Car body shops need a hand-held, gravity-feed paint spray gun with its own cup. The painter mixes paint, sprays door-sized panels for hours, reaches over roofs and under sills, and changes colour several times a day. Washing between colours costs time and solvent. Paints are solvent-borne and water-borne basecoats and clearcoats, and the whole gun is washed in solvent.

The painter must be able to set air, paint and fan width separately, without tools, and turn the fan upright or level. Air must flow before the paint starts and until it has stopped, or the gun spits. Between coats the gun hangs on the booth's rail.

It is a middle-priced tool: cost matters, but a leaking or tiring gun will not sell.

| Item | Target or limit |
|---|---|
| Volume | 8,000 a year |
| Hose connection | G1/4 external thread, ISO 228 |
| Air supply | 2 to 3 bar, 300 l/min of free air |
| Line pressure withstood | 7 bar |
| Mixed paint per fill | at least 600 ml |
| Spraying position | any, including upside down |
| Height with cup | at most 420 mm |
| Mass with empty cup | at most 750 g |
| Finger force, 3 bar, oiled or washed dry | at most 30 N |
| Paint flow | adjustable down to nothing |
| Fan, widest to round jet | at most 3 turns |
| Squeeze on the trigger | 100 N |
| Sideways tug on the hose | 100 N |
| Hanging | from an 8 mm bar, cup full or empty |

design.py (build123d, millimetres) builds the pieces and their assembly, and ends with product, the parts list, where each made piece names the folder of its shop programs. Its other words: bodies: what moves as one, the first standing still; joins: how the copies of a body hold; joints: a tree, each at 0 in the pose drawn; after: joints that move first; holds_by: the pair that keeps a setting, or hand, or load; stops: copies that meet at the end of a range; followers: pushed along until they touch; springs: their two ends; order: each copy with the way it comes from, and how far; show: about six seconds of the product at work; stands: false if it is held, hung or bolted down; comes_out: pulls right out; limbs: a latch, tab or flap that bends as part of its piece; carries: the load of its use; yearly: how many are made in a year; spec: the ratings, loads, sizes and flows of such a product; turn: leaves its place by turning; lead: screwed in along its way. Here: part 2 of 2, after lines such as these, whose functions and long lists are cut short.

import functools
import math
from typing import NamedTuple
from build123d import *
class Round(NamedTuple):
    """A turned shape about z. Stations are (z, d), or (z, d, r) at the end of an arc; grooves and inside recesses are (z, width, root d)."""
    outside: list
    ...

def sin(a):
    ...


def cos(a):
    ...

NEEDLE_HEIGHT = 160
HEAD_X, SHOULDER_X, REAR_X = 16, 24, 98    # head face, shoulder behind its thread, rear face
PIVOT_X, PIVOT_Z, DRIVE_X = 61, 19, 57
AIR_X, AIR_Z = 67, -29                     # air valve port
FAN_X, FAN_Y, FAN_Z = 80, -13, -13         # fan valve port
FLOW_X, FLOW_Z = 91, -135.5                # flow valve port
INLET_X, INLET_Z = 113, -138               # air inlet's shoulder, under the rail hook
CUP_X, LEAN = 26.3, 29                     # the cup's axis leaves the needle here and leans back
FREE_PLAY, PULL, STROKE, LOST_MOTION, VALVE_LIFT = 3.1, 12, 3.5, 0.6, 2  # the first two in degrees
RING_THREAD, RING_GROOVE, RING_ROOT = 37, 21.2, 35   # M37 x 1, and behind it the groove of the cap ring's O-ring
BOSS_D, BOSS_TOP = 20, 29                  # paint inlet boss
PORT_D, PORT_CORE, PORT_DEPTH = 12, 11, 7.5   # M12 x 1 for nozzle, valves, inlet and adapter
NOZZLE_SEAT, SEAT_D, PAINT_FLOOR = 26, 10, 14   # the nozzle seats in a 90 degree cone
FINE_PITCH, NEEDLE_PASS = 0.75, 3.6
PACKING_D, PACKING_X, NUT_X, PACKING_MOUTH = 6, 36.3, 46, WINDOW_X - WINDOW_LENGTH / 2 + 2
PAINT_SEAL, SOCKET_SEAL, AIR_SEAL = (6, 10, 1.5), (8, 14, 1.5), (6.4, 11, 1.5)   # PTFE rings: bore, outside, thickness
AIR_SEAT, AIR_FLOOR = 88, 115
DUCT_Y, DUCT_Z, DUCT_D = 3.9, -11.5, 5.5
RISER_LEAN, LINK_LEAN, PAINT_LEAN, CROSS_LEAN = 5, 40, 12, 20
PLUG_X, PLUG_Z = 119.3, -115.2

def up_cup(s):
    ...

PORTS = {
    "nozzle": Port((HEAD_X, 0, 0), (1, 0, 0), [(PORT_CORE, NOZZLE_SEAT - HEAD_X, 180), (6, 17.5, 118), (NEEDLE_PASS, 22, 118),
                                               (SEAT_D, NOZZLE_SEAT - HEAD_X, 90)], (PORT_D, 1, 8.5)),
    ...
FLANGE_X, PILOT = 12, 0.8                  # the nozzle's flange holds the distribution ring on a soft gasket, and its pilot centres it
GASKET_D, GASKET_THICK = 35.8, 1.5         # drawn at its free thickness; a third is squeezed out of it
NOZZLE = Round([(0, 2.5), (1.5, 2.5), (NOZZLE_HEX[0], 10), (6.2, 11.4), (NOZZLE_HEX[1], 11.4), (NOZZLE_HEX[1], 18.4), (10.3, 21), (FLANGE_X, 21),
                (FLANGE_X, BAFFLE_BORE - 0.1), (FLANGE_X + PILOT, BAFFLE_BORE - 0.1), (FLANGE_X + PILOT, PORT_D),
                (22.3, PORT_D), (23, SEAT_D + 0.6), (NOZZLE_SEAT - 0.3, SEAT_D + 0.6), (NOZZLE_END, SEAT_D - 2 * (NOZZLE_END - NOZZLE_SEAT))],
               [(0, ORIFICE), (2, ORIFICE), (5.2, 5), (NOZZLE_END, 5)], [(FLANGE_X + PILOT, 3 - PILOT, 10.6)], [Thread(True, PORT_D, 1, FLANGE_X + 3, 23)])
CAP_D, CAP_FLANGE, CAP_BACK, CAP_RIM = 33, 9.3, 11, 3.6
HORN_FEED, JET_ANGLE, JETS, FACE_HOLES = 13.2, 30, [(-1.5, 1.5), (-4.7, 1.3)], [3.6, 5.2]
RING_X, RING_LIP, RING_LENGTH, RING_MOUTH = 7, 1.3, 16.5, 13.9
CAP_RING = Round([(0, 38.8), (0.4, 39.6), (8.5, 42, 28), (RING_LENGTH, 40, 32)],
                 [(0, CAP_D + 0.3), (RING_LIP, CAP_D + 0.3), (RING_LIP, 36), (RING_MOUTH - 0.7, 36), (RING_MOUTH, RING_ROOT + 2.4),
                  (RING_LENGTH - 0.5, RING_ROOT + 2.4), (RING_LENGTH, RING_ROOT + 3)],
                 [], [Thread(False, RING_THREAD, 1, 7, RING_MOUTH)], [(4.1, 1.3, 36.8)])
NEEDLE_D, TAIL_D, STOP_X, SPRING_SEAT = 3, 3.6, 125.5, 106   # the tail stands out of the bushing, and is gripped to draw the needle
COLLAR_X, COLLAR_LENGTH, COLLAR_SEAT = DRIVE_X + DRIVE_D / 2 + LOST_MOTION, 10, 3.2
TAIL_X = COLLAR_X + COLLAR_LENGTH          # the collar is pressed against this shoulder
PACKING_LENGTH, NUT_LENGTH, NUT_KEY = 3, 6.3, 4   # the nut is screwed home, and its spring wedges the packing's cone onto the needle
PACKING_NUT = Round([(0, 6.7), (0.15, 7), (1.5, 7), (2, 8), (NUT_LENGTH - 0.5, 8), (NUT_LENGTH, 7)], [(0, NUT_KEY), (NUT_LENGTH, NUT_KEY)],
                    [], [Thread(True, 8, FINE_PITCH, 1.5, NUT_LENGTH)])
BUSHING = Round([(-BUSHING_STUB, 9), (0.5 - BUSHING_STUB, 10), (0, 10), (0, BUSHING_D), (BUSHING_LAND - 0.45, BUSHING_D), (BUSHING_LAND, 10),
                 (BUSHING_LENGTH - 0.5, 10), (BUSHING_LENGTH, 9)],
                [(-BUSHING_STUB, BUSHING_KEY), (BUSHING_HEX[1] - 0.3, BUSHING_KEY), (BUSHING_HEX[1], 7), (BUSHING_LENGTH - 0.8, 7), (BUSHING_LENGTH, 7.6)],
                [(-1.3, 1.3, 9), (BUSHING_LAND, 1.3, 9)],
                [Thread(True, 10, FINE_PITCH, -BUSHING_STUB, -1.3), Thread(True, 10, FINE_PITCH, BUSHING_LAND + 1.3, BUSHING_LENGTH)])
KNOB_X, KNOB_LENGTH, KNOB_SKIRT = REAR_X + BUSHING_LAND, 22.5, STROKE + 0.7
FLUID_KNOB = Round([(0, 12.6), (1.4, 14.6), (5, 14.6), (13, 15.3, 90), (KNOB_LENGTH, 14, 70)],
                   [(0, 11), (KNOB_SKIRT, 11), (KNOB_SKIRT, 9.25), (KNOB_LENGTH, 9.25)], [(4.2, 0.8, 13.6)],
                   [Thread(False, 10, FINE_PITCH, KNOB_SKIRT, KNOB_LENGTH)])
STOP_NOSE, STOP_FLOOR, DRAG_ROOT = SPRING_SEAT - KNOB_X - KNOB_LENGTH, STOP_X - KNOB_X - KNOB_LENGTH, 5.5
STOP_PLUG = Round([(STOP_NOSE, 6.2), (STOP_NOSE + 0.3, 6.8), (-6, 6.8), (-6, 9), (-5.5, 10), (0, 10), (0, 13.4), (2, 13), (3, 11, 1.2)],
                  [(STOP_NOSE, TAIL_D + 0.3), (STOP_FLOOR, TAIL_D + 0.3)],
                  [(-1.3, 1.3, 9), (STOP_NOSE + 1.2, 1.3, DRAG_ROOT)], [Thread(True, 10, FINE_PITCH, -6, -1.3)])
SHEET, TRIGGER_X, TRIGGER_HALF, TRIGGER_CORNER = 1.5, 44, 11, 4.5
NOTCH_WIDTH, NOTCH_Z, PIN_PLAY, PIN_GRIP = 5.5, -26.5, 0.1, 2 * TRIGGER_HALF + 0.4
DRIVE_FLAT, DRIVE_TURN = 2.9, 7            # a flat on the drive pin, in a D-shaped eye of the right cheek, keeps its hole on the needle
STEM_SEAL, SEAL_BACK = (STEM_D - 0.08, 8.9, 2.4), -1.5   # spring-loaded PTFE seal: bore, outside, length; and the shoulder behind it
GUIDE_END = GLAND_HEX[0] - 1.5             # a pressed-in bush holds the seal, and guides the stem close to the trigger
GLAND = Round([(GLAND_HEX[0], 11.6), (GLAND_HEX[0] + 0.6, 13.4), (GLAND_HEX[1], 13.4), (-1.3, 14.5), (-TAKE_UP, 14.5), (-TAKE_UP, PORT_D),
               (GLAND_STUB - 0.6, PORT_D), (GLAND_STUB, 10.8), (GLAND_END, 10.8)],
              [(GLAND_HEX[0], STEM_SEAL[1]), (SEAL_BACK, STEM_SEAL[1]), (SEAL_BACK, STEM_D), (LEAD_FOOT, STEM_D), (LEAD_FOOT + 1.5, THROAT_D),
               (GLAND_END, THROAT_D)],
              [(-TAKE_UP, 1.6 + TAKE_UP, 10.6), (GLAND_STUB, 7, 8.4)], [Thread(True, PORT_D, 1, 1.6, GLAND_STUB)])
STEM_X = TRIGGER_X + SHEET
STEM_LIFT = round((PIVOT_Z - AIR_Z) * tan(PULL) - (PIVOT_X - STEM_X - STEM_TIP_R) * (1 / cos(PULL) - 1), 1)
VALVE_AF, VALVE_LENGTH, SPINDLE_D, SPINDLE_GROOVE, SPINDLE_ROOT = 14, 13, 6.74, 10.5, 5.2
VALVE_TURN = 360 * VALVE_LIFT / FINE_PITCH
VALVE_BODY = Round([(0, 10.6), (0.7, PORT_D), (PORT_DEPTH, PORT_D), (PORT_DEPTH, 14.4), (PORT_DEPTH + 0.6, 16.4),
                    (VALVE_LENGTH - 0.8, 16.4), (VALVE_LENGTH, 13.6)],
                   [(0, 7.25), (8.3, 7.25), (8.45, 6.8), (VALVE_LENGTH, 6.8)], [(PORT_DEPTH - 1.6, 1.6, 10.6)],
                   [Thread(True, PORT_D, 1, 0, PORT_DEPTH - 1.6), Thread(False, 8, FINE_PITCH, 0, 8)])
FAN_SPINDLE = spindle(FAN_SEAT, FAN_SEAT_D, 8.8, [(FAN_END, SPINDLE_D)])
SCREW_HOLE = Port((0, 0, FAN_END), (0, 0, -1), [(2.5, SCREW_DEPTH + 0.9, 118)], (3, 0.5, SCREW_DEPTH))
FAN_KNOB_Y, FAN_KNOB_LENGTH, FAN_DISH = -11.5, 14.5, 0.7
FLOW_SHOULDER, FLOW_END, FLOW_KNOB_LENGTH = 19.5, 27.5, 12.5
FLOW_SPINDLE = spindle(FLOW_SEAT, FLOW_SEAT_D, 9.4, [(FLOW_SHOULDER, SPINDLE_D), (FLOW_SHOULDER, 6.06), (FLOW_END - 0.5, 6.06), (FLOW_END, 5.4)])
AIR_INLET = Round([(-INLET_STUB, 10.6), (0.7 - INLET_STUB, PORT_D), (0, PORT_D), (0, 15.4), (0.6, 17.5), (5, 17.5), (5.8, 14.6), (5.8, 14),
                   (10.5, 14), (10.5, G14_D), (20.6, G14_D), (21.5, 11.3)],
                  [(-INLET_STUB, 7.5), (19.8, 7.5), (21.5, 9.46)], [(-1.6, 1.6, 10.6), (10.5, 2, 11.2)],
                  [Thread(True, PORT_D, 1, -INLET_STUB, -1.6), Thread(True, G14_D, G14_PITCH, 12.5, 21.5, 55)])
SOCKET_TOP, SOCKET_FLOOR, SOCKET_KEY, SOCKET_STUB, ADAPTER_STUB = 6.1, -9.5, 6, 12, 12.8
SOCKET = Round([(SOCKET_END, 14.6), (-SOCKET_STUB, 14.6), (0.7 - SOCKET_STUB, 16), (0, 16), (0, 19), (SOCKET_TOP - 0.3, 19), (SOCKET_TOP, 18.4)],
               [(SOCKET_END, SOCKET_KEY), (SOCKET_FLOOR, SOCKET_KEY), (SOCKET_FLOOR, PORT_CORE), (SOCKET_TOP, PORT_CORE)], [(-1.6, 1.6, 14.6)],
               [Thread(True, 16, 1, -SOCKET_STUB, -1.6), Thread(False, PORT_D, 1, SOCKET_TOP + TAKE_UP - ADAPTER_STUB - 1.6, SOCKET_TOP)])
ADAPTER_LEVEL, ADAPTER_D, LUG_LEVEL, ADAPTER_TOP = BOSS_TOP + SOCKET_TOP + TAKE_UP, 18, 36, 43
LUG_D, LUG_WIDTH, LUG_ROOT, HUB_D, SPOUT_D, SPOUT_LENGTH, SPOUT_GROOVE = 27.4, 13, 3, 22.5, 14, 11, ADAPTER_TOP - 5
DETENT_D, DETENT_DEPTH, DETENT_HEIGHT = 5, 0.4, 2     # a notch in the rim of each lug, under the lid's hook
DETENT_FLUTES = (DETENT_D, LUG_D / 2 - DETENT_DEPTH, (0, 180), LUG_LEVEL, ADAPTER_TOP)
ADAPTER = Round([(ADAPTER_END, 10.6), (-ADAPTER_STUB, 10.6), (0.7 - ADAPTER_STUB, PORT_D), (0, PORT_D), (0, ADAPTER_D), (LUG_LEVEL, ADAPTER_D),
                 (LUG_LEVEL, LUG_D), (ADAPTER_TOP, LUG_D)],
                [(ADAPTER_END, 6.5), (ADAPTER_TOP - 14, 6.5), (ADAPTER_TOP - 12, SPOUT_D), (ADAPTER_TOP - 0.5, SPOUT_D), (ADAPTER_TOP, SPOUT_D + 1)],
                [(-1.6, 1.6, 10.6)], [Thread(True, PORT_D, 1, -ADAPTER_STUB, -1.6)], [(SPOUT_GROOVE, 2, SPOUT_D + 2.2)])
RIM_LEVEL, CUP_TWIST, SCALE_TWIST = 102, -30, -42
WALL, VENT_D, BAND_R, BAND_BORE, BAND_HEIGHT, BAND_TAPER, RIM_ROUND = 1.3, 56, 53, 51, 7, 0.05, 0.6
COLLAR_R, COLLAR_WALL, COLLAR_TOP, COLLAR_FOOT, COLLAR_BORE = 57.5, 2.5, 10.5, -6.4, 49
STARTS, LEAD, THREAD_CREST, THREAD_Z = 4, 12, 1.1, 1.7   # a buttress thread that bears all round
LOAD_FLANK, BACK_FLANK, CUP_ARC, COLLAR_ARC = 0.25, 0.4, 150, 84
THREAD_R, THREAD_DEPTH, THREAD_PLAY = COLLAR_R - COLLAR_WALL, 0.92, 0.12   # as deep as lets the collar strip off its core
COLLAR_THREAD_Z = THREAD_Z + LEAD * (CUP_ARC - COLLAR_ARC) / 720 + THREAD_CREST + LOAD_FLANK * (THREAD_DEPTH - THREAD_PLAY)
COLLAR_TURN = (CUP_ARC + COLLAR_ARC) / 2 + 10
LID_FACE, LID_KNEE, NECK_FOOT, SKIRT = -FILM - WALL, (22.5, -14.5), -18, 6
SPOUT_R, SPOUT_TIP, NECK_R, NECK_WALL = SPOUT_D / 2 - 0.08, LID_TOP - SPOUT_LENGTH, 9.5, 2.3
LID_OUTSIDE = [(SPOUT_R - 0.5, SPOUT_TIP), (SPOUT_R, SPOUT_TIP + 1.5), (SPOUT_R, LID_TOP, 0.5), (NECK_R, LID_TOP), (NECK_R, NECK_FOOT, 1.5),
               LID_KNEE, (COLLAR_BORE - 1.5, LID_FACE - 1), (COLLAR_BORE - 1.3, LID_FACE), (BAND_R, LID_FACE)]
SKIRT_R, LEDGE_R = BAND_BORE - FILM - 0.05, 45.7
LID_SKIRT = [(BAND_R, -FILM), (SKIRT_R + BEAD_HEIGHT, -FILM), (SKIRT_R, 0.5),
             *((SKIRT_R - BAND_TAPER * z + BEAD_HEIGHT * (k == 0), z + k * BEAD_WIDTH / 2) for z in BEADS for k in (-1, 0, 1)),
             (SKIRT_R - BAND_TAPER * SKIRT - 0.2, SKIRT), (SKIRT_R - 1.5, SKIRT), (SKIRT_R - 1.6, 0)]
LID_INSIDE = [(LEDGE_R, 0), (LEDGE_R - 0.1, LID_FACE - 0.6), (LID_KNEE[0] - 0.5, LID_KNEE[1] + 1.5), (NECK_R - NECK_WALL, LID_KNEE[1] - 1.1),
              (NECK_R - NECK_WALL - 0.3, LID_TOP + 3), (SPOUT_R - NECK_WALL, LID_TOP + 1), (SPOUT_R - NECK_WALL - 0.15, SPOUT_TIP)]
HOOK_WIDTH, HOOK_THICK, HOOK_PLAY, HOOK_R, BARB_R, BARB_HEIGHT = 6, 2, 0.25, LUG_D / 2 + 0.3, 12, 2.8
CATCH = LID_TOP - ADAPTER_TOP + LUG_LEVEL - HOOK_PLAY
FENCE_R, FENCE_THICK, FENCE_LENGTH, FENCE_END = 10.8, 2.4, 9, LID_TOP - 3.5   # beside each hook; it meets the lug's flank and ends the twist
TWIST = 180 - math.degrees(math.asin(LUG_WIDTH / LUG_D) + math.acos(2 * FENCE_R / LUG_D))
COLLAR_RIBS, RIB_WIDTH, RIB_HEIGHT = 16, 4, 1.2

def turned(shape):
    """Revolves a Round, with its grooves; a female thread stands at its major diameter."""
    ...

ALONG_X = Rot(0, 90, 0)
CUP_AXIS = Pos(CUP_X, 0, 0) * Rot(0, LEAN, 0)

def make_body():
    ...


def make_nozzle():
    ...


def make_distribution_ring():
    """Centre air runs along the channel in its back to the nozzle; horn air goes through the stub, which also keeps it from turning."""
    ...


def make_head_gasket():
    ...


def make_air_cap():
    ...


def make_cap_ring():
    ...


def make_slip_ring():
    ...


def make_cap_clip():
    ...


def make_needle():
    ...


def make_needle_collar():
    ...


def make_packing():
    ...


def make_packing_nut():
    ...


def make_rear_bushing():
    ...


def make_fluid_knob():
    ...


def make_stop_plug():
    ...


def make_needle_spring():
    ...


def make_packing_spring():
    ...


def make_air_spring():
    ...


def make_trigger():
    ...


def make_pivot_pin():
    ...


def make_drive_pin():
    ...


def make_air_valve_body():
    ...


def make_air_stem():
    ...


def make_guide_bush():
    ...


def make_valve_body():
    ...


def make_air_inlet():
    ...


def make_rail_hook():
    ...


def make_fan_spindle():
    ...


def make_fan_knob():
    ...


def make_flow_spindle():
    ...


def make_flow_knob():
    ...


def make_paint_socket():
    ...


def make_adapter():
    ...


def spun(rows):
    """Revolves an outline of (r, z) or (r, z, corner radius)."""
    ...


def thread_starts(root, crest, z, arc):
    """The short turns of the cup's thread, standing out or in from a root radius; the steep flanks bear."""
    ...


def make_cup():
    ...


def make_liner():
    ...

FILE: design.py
@functools.cache
def make_lid():
    tip, back, root = CATCH - BARB_HEIGHT, HOOK_R + HOOK_THICK, LID_KNEE[1] - 1
    with BuildPart() as hook:
        with BuildSketch(Plane.XZ):
            Polygon((BARB_R + 0.5, tip), (back, tip), (back, root), (HOOK_R, root), (HOOK_R, CATCH), (BARB_R, CATCH), align=None)
        extrude(amount=HOOK_WIDTH / 2, both=True)
        with BuildSketch(Plane.XZ):
            Polygon((HOOK_R + 1, tip), (back + 0.3, tip), (LID_KNEE[0] - 0.3, LID_KNEE[1] + 0.3), (HOOK_R + 1, root - 0.3), align=None)
        extrude(amount=WALL / 2, both=True)
        with BuildSketch(Plane.XY.offset(CATCH)):  # the rib that clicks into the lug's notch
            with Locations((DETENT_FLUTES[1] + DETENT_D / 2, 0)):
                Circle(DETENT_D / 2 - 0.03)
            Rectangle(2 * HOOK_R + 1, HOOK_WIDTH, mode=Mode.INTERSECT)
        extrude(amount=DETENT_HEIGHT)
        with BuildSketch(Plane.YZ.offset(FENCE_R)):  # the fence, with a flat foot along which its slide draws
            flank = LUG_WIDTH / 2
            Polygon((0, root), (0, NECK_FOOT), (flank, NECK_FOOT), (flank, FENCE_END), (flank + FENCE_THICK, FENCE_END),
                    (flank + FENCE_LENGTH, root + 0.6), align=None)
        extrude(amount=FENCE_THICK)
    with BuildPart() as lid:
        add(spun(LID_OUTSIDE + LID_SKIRT + LID_INSIDE))
        add([hook.part, Rot(0, 0, 180) * hook.part])
    return lid.part


def collar_outside(grow):
    return [(COLLAR_BORE + 2 - grow / 2, COLLAR_FOOT - grow / 2), (COLLAR_BORE + 2 + grow, COLLAR_FOOT - grow / 2),
            (COLLAR_R + grow, -1.2 - grow / 2), (COLLAR_R + grow + 0.2, COLLAR_TOP)]

@functools.cache
def make_collar():
    land = LID_FACE + 0.04  # screwed tight on the rims of lid and liner
    with BuildPart() as rib:
        with BuildSketch(Plane.XZ):
            Polygon(*collar_outside(RIB_HEIGHT), *collar_outside(-0.8)[:0:-1], (COLLAR_BORE + 1.3, COLLAR_FOOT + 0.4), align=None)
        extrude(amount=RIB_WIDTH, both=True)
        with BuildSketch(Plane.YZ):
            with Locations((0, COLLAR_TOP + 1)):
                Trapezoid(RIB_WIDTH + 0.4, 20, 88.5, rotation=180, align=(Align.CENTER, Align.MIN))
        extrude(amount=2 * COLLAR_R, mode=Mode.INTERSECT)
    with BuildPart() as collar:
        add(spun([(COLLAR_BORE + 0.1, COLLAR_FOOT), *collar_outside(0)[1:], (THREAD_R + 0.14, COLLAR_TOP), (THREAD_R - 0.04, 0),
                  (BAND_R + 0.3, land), (BAND_R - 2, land), (COLLAR_BORE, COLLAR_FOOT + 2)]))
        with PolarLocations(0, COLLAR_RIBS, 180 / COLLAR_RIBS):
            add(rib.part)
        add(thread_starts(THREAD_R, THREAD_R - THREAD_DEPTH, COLLAR_THREAD_Z, COLLAR_ARC))
    return collar.part


# Bought parts; O-rings are drawn stretched on their seats, and PTFE washers at their free thickness
def o_ring(bore, cord):
    with BuildPart() as ring:
        Torus((bore + cord) / 2, cord / 2)
    return ring.part


def washer(bore, outer, thick):
    return turned(Round([(0, outer), (thick, outer)], [(0, bore), (thick, bore)]))


def e_clip(groove, outer):
    with BuildPart() as clip:
        add(washer(groove, outer, 0.7))
        Box(outer, 0.82 * groove, 2, align=(Align.MIN, Align.CENTER, Align.CENTER), mode=Mode.SUBTRACT)
    return clip.part


def make_plug():
    with BuildPart() as plug:
        add(turned(Round([(-6, 4.8), (-5.4, 6), (0, 6)])))
        with BuildSketch():
            RegularPolygon(1.5, 6, major_radius=False)
        extrude(amount=-2.3, mode=Mode.SUBTRACT)
    return plug.part


def make_knob_screw():
    with BuildPart() as screw:
        add(turned(Round([(-6, 2.4), (-5.7, 3), (-1.65, 3), (-0.4, 5.5), (0, 5.5)])))
        with BuildPart(mode=Mode.SUBTRACT):
            Box(5, 0.7, 5)
            Box(0.7, 5, 5)
            Cone(0.6, 1.6, 1.7, align=(Align.CENTER, Align.CENTER, Align.MAX), mode=Mode.INTERSECT)
    return screw.part


def make_filter():
    r = SKIRT_R - 1.57
    with BuildPart() as disc:
        with BuildSketch():
            Circle(r - 1)
            with GridLocations(8, 8, 7, 7):
                Rectangle(7, 7, mode=Mode.SUBTRACT)
        extrude(amount=0.3)
        add(washer(2 * r - 5, 2 * r, 2))
    return disc.part


GUN = Pos(0, 0, NEEDLE_HEIGHT)


def on_needle(x, turn=0):
    return GUN * Pos(x, 0, 0) * ALONG_X * Rot(0, 0, turn)


def on_air(x):
    return GUN * Pos(x, 0, AIR_Z) * ALONG_X


def on_fan(y, turn=0):
    return GUN * Pos(FAN_X, y, FAN_Z) * Rot(90, 0, turn)


def on_flow(z):
    return GUN * Pos(FLOW_X, 0, z) * Rot(180, 0, 0)


def on_pin(x, z, y, turn=0):
    return GUN * Pos(x, y, z) * Rot(-90, 0, turn)


def on_cup(s, twist=CUP_TWIST):
    return GUN * CUP_AXIS * Pos(0, 0, s) * Rot(0, 0, twist)


def spot(x, z=0, y=0):
    return [x, y, z + NEEDLE_HEIGHT]


if __name__ == "__main__":
    spindle_ring, valve_body = o_ring(SPINDLE_ROOT, 1), make_valve_body()
    fan, flow = FAN_Y + PORT_DEPTH, FLOW_Z + PORT_DEPTH
    assembly = Compound(children=[
        GUN * make_body(),  # Body-1
        GUN * Pos(PLUG_X, 0, PLUG_Z) * Rot(0, 90 - CROSS_LEAN, 0) * make_plug(),  # Plug-1
        GUN * make_rail_hook(),  # Rail hook-1
        GUN * Pos(INLET_X, 0, INLET_Z) * Rot(180, 0, 0) * make_air_inlet(),  # Air inlet-1
        on_needle(RING_GROOVE + 1) * o_ring(RING_ROOT, 1.5),  # Head O-ring-1
        on_needle(HEAD_X - GASKET_THICK) * make_head_gasket(),  # Head gasket-1
        on_needle(FLANGE_X) * make_distribution_ring(),  # Distribution ring-1
        on_needle(0) * make_nozzle(),  # Nozzle-1
        on_needle(0) * make_air_cap(),  # Air cap-1
        on_needle(RING_X, -81) * make_cap_ring(),  # Cap ring-1
        on_needle(RING_X + RING_LIP) * make_slip_ring(),  # Slip ring-1
        on_needle(CAP_BACK + 0.75) * make_cap_clip(),  # Cap clip-1
        on_needle(PACKING_X) * make_packing(),  # Packing-1
        on_needle(PACKING_X + PACKING_LENGTH) * make_packing_spring(),  # Packing spring-1
        on_needle(NUT_X) * make_packing_nut(),  # Packing nut-1
        on_needle(0) * make_needle(),  # Needle-1
        on_needle(COLLAR_X) * make_needle_collar(),  # Needle collar-1
        on_needle(TAIL_X) * make_needle_spring(),  # Needle spring-1
        on_needle(REAR_X) * make_rear_bushing(),  # Rear bushing-1
        on_needle(SPRING_SEAT + 1.85) * o_ring(DRAG_ROOT, 1),  # Knob O-ring-1
        on_needle(KNOB_X) * make_fluid_knob(),  # Fluid knob-1
        on_needle(KNOB_X + KNOB_LENGTH) * make_stop_plug(),  # Stop plug-1
        GUN * make_trigger(),  # Trigger-1
        on_pin(PIVOT_X, PIVOT_Z, -TRIGGER_HALF) * make_pivot_pin(),  # Pivot pin-1
        on_pin(PIVOT_X, PIVOT_Z, PIN_GRIP - TRIGGER_HALF + 0.05, 90) * e_clip(4, 9),  # Pivot clip-1
        on_pin(DRIVE_X, 0, -TRIGGER_HALF, DRIVE_TURN) * make_drive_pin(),  # Drive pin-1
        on_pin(DRIVE_X, 0, PIN_GRIP - TRIGGER_HALF + 0.05, 90) * e_clip(5, 11),  # Drive clip-1
        on_air(AIR_X) * make_air_valve_body(),  # Air valve body-1
        on_air(AIR_SEAT - AIR_SEAL[2]) * washer(*AIR_SEAL),  # Air valve seat-1
        on_air(STEM_X) * make_air_stem(),  # Air stem-1
        on_air(AIR_X + SEAL_BACK - STEM_SEAL[2]) * washer(*STEM_SEAL),  # Stem seal-1
        on_air(AIR_X + GUIDE_END) * make_guide_bush(),  # Guide bush-1
        on_air(AIR_SEAT + 2.5) * make_air_spring(),  # Air spring-1
        on_fan(fan) * valve_body,  # Valve body-1
        on_fan(fan) * make_fan_spindle(),  # Fan spindle-1
        on_fan(fan - SPINDLE_GROOVE - 0.65) * spindle_ring,  # Spindle O-ring-1
        on_fan(FAN_KNOB_Y) * make_fan_knob(),  # Fan knob-1
        on_fan(FAN_KNOB_Y - FAN_KNOB_LENGTH + FAN_DISH, -25) * make_knob_screw(),  # Knob screw-1
        on_flow(flow) * valve_body,  # Valve body-2
        on_flow(flow) * make_flow_spindle(),  # Flow spindle-1
        on_flow(flow - SPINDLE_GROOVE - 0.65) * spindle_ring,  # Spindle O-ring-2
        on_flow(flow - FLOW_SHOULDER) * make_flow_knob(),  # Flow knob-1
        on_cup(PAINT_FLOOR) * washer(*SOCKET_SEAL),  # Socket seal-1
        on_cup(BOSS_TOP) * make_paint_socket(),  # Paint socket-1
        on_cup(BOSS_TOP + SOCKET_FLOOR) * washer(*PAINT_SEAL),  # Paint seal-1
        on_cup(ADAPTER_LEVEL) * make_adapter(),  # Adapter-1
        on_cup(ADAPTER_LEVEL + SPOUT_GROOVE + 1) * o_ring(13.5, 1.5),  # Spout O-ring-1
        on_cup(RIM_LEVEL) * make_lid(),  # Lid-1
        on_cup(RIM_LEVEL) * make_filter(),  # Filter-1
        on_cup(RIM_LEVEL) * make_liner(),  # Liner-1
        on_cup(RIM_LEVEL, SCALE_TWIST) * make_cup(),  # Cup-1
        on_cup(RIM_LEVEL, SCALE_TWIST) * make_collar(),  # Collar-1
    ])


def made(name, material, finish, shape=None, threads=(), **words):
    own = shape.threads if shape else []
    threads = [*threads, *({"male": t.male, "d": t.d, "pitch": t.pitch, "from": [0, 0, t.start], "to": [0, 0, t.end]} for t in own)]
    return {name: {"folder": name.lower().replace(" ", "_"), "material": material, "finish": finish, **({"threads": threads} if threads else {}), **words}}


def ptfe_ring(bore, outer, thick):
    return {"bought": f"ptfe washer {bore} x {outer} x {thick}", "material": "ptfe", "finish": "white plastic",
            "grams": round(0.0017 * (outer ** 2 - bore ** 2) * thick, 2)}


def tapped(port):
    d, pitch, depth = port.thread
    return {"male": False, "d": d, "pitch": pitch, "from": list(port.mouth), "to": list(Vector(port.mouth) + Vector(port.way) * depth)}


def hook_limb(name, side):
    """A hook of the lid springs outward while its rib rides on the adapter's lug."""
    near, far = sorted((side * FENCE_R, side * LID_KNEE[0]))
    root = Axis((side * (HOOK_R + HOOK_THICK), 0, NECK_FOOT), (0, -side, 0)).located(on_cup(RIM_LEVEL))
    return {"name": name, "of": "Lid-1", "box": [[near, -HOOK_WIDTH, SPOUT_TIP], [far, HOOK_WIDTH, NECK_FOOT - 0.1]],
            "at": list(root.position), "axis": list(root.direction), "range": [0, 2.2]}


def put(copy, way=None, travel=0):
    return {"put": [copy], **({"from": way, "travel": travel} if way else {})}


FRONT, BACK, LEFT, UP, DOWN = [-1, 0, 0], [1, 0, 0], [0, -1, 0], [0, 0, 1], [0, 0, -1]
CUP_UP, CUP_DOWN = [sin(LEAN), 0, cos(LEAN)], [-sin(LEAN), 0, -cos(LEAN)]
A2 = {"material": "stainless steel 304", "finish": "stainless steel"}
HOSE = spot(INLET_X, INLET_Z - 18)
ALUMINIUM, BRASS, STAINLESS, BLACK = "aluminium 6061-T6", "brass C360", "stainless steel 303", "#18181a anodised aluminium"
HARD, SPRING = "stainless steel 420", "stainless spring steel 301"
product = {
    "name": "Gravity-feed spray gun", "yearly": 8000, "stands": False,
    "pieces": {
        **made("Body", ALUMINIUM, "#6b4552 paint", threads=[  # heat treated to T6 after forging, and the paint is a PTFE coat
            *(tapped(p) for p in PORTS.values() if p.thread),
            {"male": True, "d": RING_THREAD, "pitch": 1, "from": [HEAD_X, 0, 0], "to": [RING_GROOVE, 0, 0]}]),
        **made("Rail hook", "stainless steel 304", "stainless steel"),
        **made("Air inlet", BRASS, "chrome", AIR_INLET),
        **made("Head gasket", "foam", "white plastic"),  # closed-cell polyethylene
        **made("Distribution ring", ALUMINIUM, "anodised aluminium"),
        **made("Nozzle", STAINLESS, "stainless steel", NOZZLE),
        **made("Air cap", "brass CW617N", "chrome"),
        **made("Cap ring", ALUMINIUM, BLACK, CAP_RING),
        **made("Slip ring", "PTFE", "white plastic"),
        **made("Cap clip", SPRING, "stainless steel", flexible=True),
        **made("Packing", "PTFE", "white plastic"),
        **made("Packing spring", SPRING, "stainless steel"),
        **made("Packing nut", BRASS, "brass", PACKING_NUT),
        **made("Needle", STAINLESS, "stainless steel"),
        **made("Needle collar", BRASS, "brass"),
        **made("Needle spring", SPRING, "stainless steel"),
        **made("Rear bushing", BRASS, "chrome", BUSHING),
        **made("Fluid knob", ALUMINIUM, BLACK, FLUID_KNOB),
        **made("Stop plug", ALUMINIUM, "#e8480f anodised aluminium", STOP_PLUG),
        **made("Trigger", "stainless steel 304", "polished stainless steel"),
        **made("Pivot pin", HARD, "stainless steel"),
        **made("Drive pin", HARD, "stainless steel"),

        **made("Air valve body", BRASS, "chrome", GLAND),
        **made("Guide bush", BRASS, "brass"),
        **made("Air stem", HARD, "stainless steel"),
        **made("Air spring", SPRING, "stainless steel"),
        **made("Valve body", BRASS, "chrome", VALVE_BODY),
        **made("Fan spindle", BRASS, "brass", FAN_SPINDLE, [tapped(SCREW_HOLE)]),
        **made("Fan knob", ALUMINIUM, BLACK),
        **made("Flow spindle", ALUMINIUM, BLACK, FLOW_SPINDLE),
        **made("Flow knob", ALUMINIUM, BLACK),
        **made("Paint socket", STAINLESS, "stainless steel", SOCKET),
        **made("Adapter", ALUMINIUM, "#b01810 anodised aluminium", ADAPTER),
        **made("Lid", "PP", "clear"),
        **made("Liner", "LDPE", "clear", flexible=True),
        **made("Cup", "PP", "clear"),
        **made("Collar", "PP", "black plastic"),
        "Plug": {"bought": "ISO4026 M6x6", **A2},
        "Paint seal": ptfe_ring(*PAINT_SEAL),
        "Socket seal": ptfe_ring(*SOCKET_SEAL),
        "Air valve seat": ptfe_ring(*AIR_SEAL),
        "Head O-ring": {"bought": "ORING 34x1.5", "material": "rubber EPDM"},
        "Knob O-ring": {"bought": "ORING 5.5x1", "material": "rubber EPDM"},
        "Spindle O-ring": {"bought": "ORING 5x1", "material": "rubber EPDM"},
        "Stem seal": {"bought": "spring-loaded ptfe rod seal 6 x 8.9 x 2.4", "material": "ptfe", "finish": "white plastic", "grams": 0.2},

        "Spout O-ring": {"bought": "ORING 13.5x1.5", "material": "rubber FFKM"},
        "Pivot clip": {"bought": "DIN6799 4", **A2},
        "Drive clip": {"bought": "DIN6799 5", **A2},
        "Knob screw": {"bought": "countersunk cross-head screw ISO 7046 M3 x 6", **A2, "grams": 0.4,
                       "threads": [{"male": True, "d": 3, "pitch": 0.5, "from": [0, 0, -1.65], "to": [0, 0, -6]}]},
        "Filter": {"bought": "paint filter disc, 125 micron nylon mesh in a PP rim", "material": "PP", "finish": "clear", "grams": 2},
    },
    "bodies": {
        "frame": ["Body-1"],
        "trigger": ["Trigger-1", "Drive pin-1", "Drive clip-1"],
        "needle": ["Needle-1", "Needle collar-1"],
        "stem": ["Air stem-1"],
        "fluid knob": ["Fluid knob-1", "Stop plug-1", "Knob O-ring-1"],
        "fan knob": ["Fan spindle-1", "Spindle O-ring-1", "Fan knob-1", "Knob screw-1"],
        "flow knob": ["Flow spindle-1", "Spindle O-ring-2", "Flow knob-1"],
        "ring": ["Cap ring-1", "Slip ring-1", "Cap clip-1"],
        "cap": ["Air cap-1"],
        "lid": ["Lid-1", "Filter-1"],
        "cup": ["Cup-1", "Liner-1"],
        "collar": ["Collar-1"],
    },
    # plug, inlet, socket, stop plug, knob screw and the three valve bodies go in with locking sealant
    "joins": [["Guide bush-1", "Air valve body-1", "press"],
              ["Needle collar-1", "Needle-1", "press"], ["Flow knob-1", "Flow spindle-1", "press"], ["Cap clip-1", "Cap ring-1", "snap"],
              ["Filter-1", "Lid-1", "weld"]],  # ultrasonic, on a ridge of the filter's rim that isn't drawn
    "joints": [
        # the fluid knob is drawn fully open; screwed in, its plug meets the needle and ends the pull sooner
        {"name": "pull", "type": "hinge", "on": "frame", "moves": "trigger", "at": spot(PIVOT_X, PIVOT_Z), "axis": [0, -1, 0], "range": [-FREE_PLAY, PULL]},
        {"name": "air", "type": "slide", "on": "frame", "moves": "stem", "at": spot(AIR_X, AIR_Z), "axis": [1, 0, 0], "range": [0, STEM_LIFT]},
        {"name": "paint", "type": "slide", "on": "frame", "moves": "needle", "at": spot(COLLAR_X), "axis": [1, 0, 0], "range": [0, STROKE]},
        {"name": "fluid", "type": "screw", "on": "frame", "moves": "fluid knob", "at": spot(KNOB_X), "axis": [-1, 0, 0], "pitch": FINE_PITCH,
         "range": [-10 * 360, 360 * STROKE / FINE_PITCH], "comes_out": True, "holds_by": ["Knob O-ring-1", "Rear bushing-1"]},
        {"name": "fan", "type": "screw", "on": "frame", "moves": "fan knob", "at": spot(FAN_X, FAN_Z, FAN_Y), "axis": [0, 1, 0], "pitch": FINE_PITCH,
         "range": [0, VALVE_TURN], "holds_by": ["Spindle O-ring-1", "Valve body-1"]},
        {"name": "flow", "type": "screw", "on": "frame", "moves": "flow knob", "at": spot(FLOW_X, FLOW_Z), "axis": [0, 0, 1], "pitch": FINE_PITCH,
         "range": [0, VALVE_TURN], "holds_by": ["Spindle O-ring-2", "Valve body-2"]},
        {"name": "loosen", "type": "screw", "on": "frame", "moves": "ring", "at": spot(HEAD_X), "axis": FRONT, "pitch": 1, "range": [0, 8 * 360],
         "comes_out": True, "holds_by": ["Slip ring-1", "Air cap-1"]},
        # the cap is captive in its ring, but turns on the nozzle's cone
        {"name": "pattern", "type": "hinge", "on": "ring", "moves": "cap", "at": spot(0), "axis": BACK, "after": {"loosen": 45},
         "holds_by": ["Air cap-1", "Slip ring-1"]},
        # a bayonet, drawn locked: turned back to its other stop, the hooks are off the lugs and the lid pulls out of the adapter
        {"name": "twist", "type": "hinge", "on": "frame", "moves": "lid", "at": spot(CUP_X), "axis": CUP_UP, "range": [0, TWIST], "holds_by": ["Lid-1", "Adapter-1"]},
        {"name": "open", "type": "screw", "on": "lid", "moves": "collar", "at": spot(CUP_X), "axis": CUP_DOWN, "pitch": LEAD, "range": [0, COLLAR_TURN],
         "comes_out": True, "holds_by": ["Collar-1", "Lid-1"]},
        {"name": "lift", "type": "slide", "on": "lid", "moves": "cup", "at": spot(CUP_X), "axis": CUP_UP, "range": [0, 15], "after": {"open": COLLAR_TURN},
         "comes_out": True, "holds_by": "hand"},
    ],
    "limbs": [hook_limb("back hook", 1), hook_limb("front hook", -1)],
    "followers": [{"joint": "air", "between": ["Air stem-1", "Trigger-1"], "toward": -1},
                  {"joint": "paint", "between": ["Needle collar-1", "Drive pin-1"], "toward": -1},
                  *({"joint": hook, "between": ["Lid-1", "Adapter-1"], "toward": -1} for hook in ("back hook", "front hook"))],
    "stops": [
        {"joint": "pull", "at": -FREE_PLAY, "between": ["Drive pin-1", "Body-1"]}, {"joint": "paint", "at": STROKE, "between": ["Needle-1", "Stop plug-1"]},
        {"joint": "air", "at": STEM_LIFT, "between": ["Air stem-1", "Body-1"]},
        {"joint": "twist", "at": 0, "between": ["Lid-1", "Adapter-1"]}, {"joint": "twist", "at": TWIST, "between": ["Lid-1", "Adapter-1"]},
        {"joint": "fluid", "at": 360 * STROKE / FINE_PITCH, "between": ["Stop plug-1", "Needle-1"]},
        {"joint": "fan", "at": 0, "between": ["Fan spindle-1", "Valve body-1"]}, {"joint": "fan", "at": VALVE_TURN, "between": ["Fan spindle-1", "Body-1"]},
        {"joint": "flow", "at": 0, "between": ["Flow spindle-1", "Valve body-2"]}, {"joint": "flow", "at": VALVE_TURN, "between": ["Flow spindle-1", "Body-1"]},
    ],
    "springs": [{"copy": "Needle spring-1", "from": ["needle", spot(TAIL_X)], "to": ["fluid knob", spot(SPRING_SEAT)]},
                {"copy": "Packing spring-1", "from": ["frame", spot(PACKING_X + PACKING_LENGTH)], "to": ["frame", spot(NUT_X)]},
                {"copy": "Air spring-1", "from": ["stem", spot(AIR_SEAT + 2.5, AIR_Z)], "to": ["frame", spot(AIR_FLOOR, AIR_Z)]}],
    "order": [
        put("Body-1"), put("Plug-1", [cos(CROSS_LEAN), 0, sin(CROSS_LEAN)], 12), put("Rail hook-1", DOWN, 20),
        put("Air inlet-1", DOWN, 20),
        put("Socket seal-1", CUP_UP, 20), put("Paint socket-1", CUP_UP, 20),
        {"group": "air valve", "steps": [put("Air valve body-1"), put("Stem seal-1", FRONT, 15), put("Guide bush-1", FRONT, 15),
                                         put("Air valve seat-1", BACK, 5), put("Air stem-1", BACK, 50), put("Air spring-1", BACK, 10)]},
        put("@air valve", FRONT, 105),
        {"group": "fan spindle", "steps": [put("Fan spindle-1"), put("Spindle O-ring-1", LEFT, 12)]},
        {"group": "fan valve", "steps": [put("@fan spindle"), put("Valve body-1", LEFT, 25)]},
        put("@fan valve", LEFT, 20), put("Fan knob-1", LEFT, 20), put("Knob screw-1", LEFT, 12),
        {"group": "flow spindle", "steps": [put("Flow spindle-1"), put("Spindle O-ring-2", DOWN, 22)]},
        {"group": "flow valve", "steps": [put("@flow spindle"), put("Valve body-2", DOWN, 35), put("Flow knob-1", DOWN, 12)]},
        put("@flow valve", DOWN, 20),
        put("Packing-1", BACK, 70), put("Packing spring-1", BACK, 65), put("Packing nut-1", BACK, 65), put("Rear bushing-1", BACK, 30),
        put("Head O-ring-1", FRONT, 10), put("Head gasket-1", FRONT, 5), put("Distribution ring-1", FRONT, 10), put("Nozzle-1", FRONT, 20),
        {"put": ["Trigger-1"], "path": [[0, 0, -48], [-65, 0, 0]]},
        put("Pivot pin-1", LEFT, 30), put("Pivot clip-1", UP, 10), put("Drive pin-1", LEFT, 30), put("Drive clip-1", UP, 10),
        {"group": "needle", "steps": [put("Needle-1"), put("Needle collar-1", FRONT, 75)]}, put("@needle", BACK, 120), put("Needle spring-1", BACK, 55),
        {"group": "stop", "steps": [put("Stop plug-1"), put("Knob O-ring-1", FRONT, 5)]},
        {"group": "fluid knob", "steps": [put("Fluid knob-1"), put("@stop", BACK, 25)]}, put("@fluid knob", BACK, 25),
        {"group": "cap", "steps": [put("Cap ring-1"), put("Slip ring-1", BACK, 20), put("Air cap-1", BACK, 35), put("Cap clip-1", BACK, 15)]},
        put("@cap", FRONT, 30),
        put("Paint seal-1", CUP_UP, 20), put("Adapter-1", CUP_UP, 20), put("Spout O-ring-1", CUP_UP, 8),
        {"group": "lid", "steps": [put("Lid-1"), put("Filter-1", CUP_UP, 10)]},
        {"group": "cup", "steps": [put("Cup-1"), put("Liner-1", CUP_DOWN, 120), put("@lid", CUP_DOWN, 12),
                                   {**put("Collar-1", CUP_DOWN, 50), "lead": LEAD, "at": spot(CUP_X)}]},
        {**put("@cup", CUP_UP, 20), "turn": {"at": spot(CUP_X), "axis": CUP_UP, "angle": 90}},
    ],
    "show": [{"move": {"pull": PULL}, "seconds": 0.8}, {"move": {"fan": 360}, "seconds": 0.9}, {"move": {"pull": 0}, "seconds": 0.5},
             {"move": {"loosen": 45, "pattern": 45}, "seconds": 0.4}, {"move": {"pattern": 135}, "seconds": 0.7},
             {"move": {"loosen": 0, "pattern": 90}, "seconds": 0.4},
             {"move": {"flow": 360, "fluid": 360}, "seconds": 1}, {"move": {"pull": 8}, "seconds": 0.7}, {"move": {"pull": 0}, "seconds": 0.5}],
    "carries": [{"on": ["Lid-1"], "newtons": 8}],
    "spec": {
        "size": [None, None, 370], "grams": 700, "mates": [["Air inlet-1", "G1/4"]],
        "loads": [{"joint": "pull", "newtons": 100}, {"in": "Body-1", "bar": 7}, {"on": "Air inlet-1", "newtons": 100, "way": BACK, "at": HOSE},
                  {"on": "Rail hook-1", "newtons": 15, "way": DOWN, "at": spot(134, -152)}],  # a brimful gun on the rail
        "work": [{"drive": "pull", "by": "finger", "out": "paint", "travel": 3.4}],
        "flows": [
            {"of": "air", "bar": 3, "in": HOSE, "out": spot(HEAD_X + 1, DUCT_Z, -DUCT_Y), "open": {"pull": PULL}, "shut": {"pull": 0}, "bore": 4},
            {"of": "air", "bar": 3, "in": HOSE, "out": spot(JETS[0][0], 0, HORN_FEED), "open": {"pull": PULL}, "shut": {"pull": PULL, "fan": VALVE_TURN}},
            {"of": "paint", "bar": 0.02, "in": spot(*up_cup(RIM_LEVEL + 50)[::2]), "out": spot(0.5), "open": {"pull": PULL}, "shut": {"pull": 0}},
        ],
    },
}
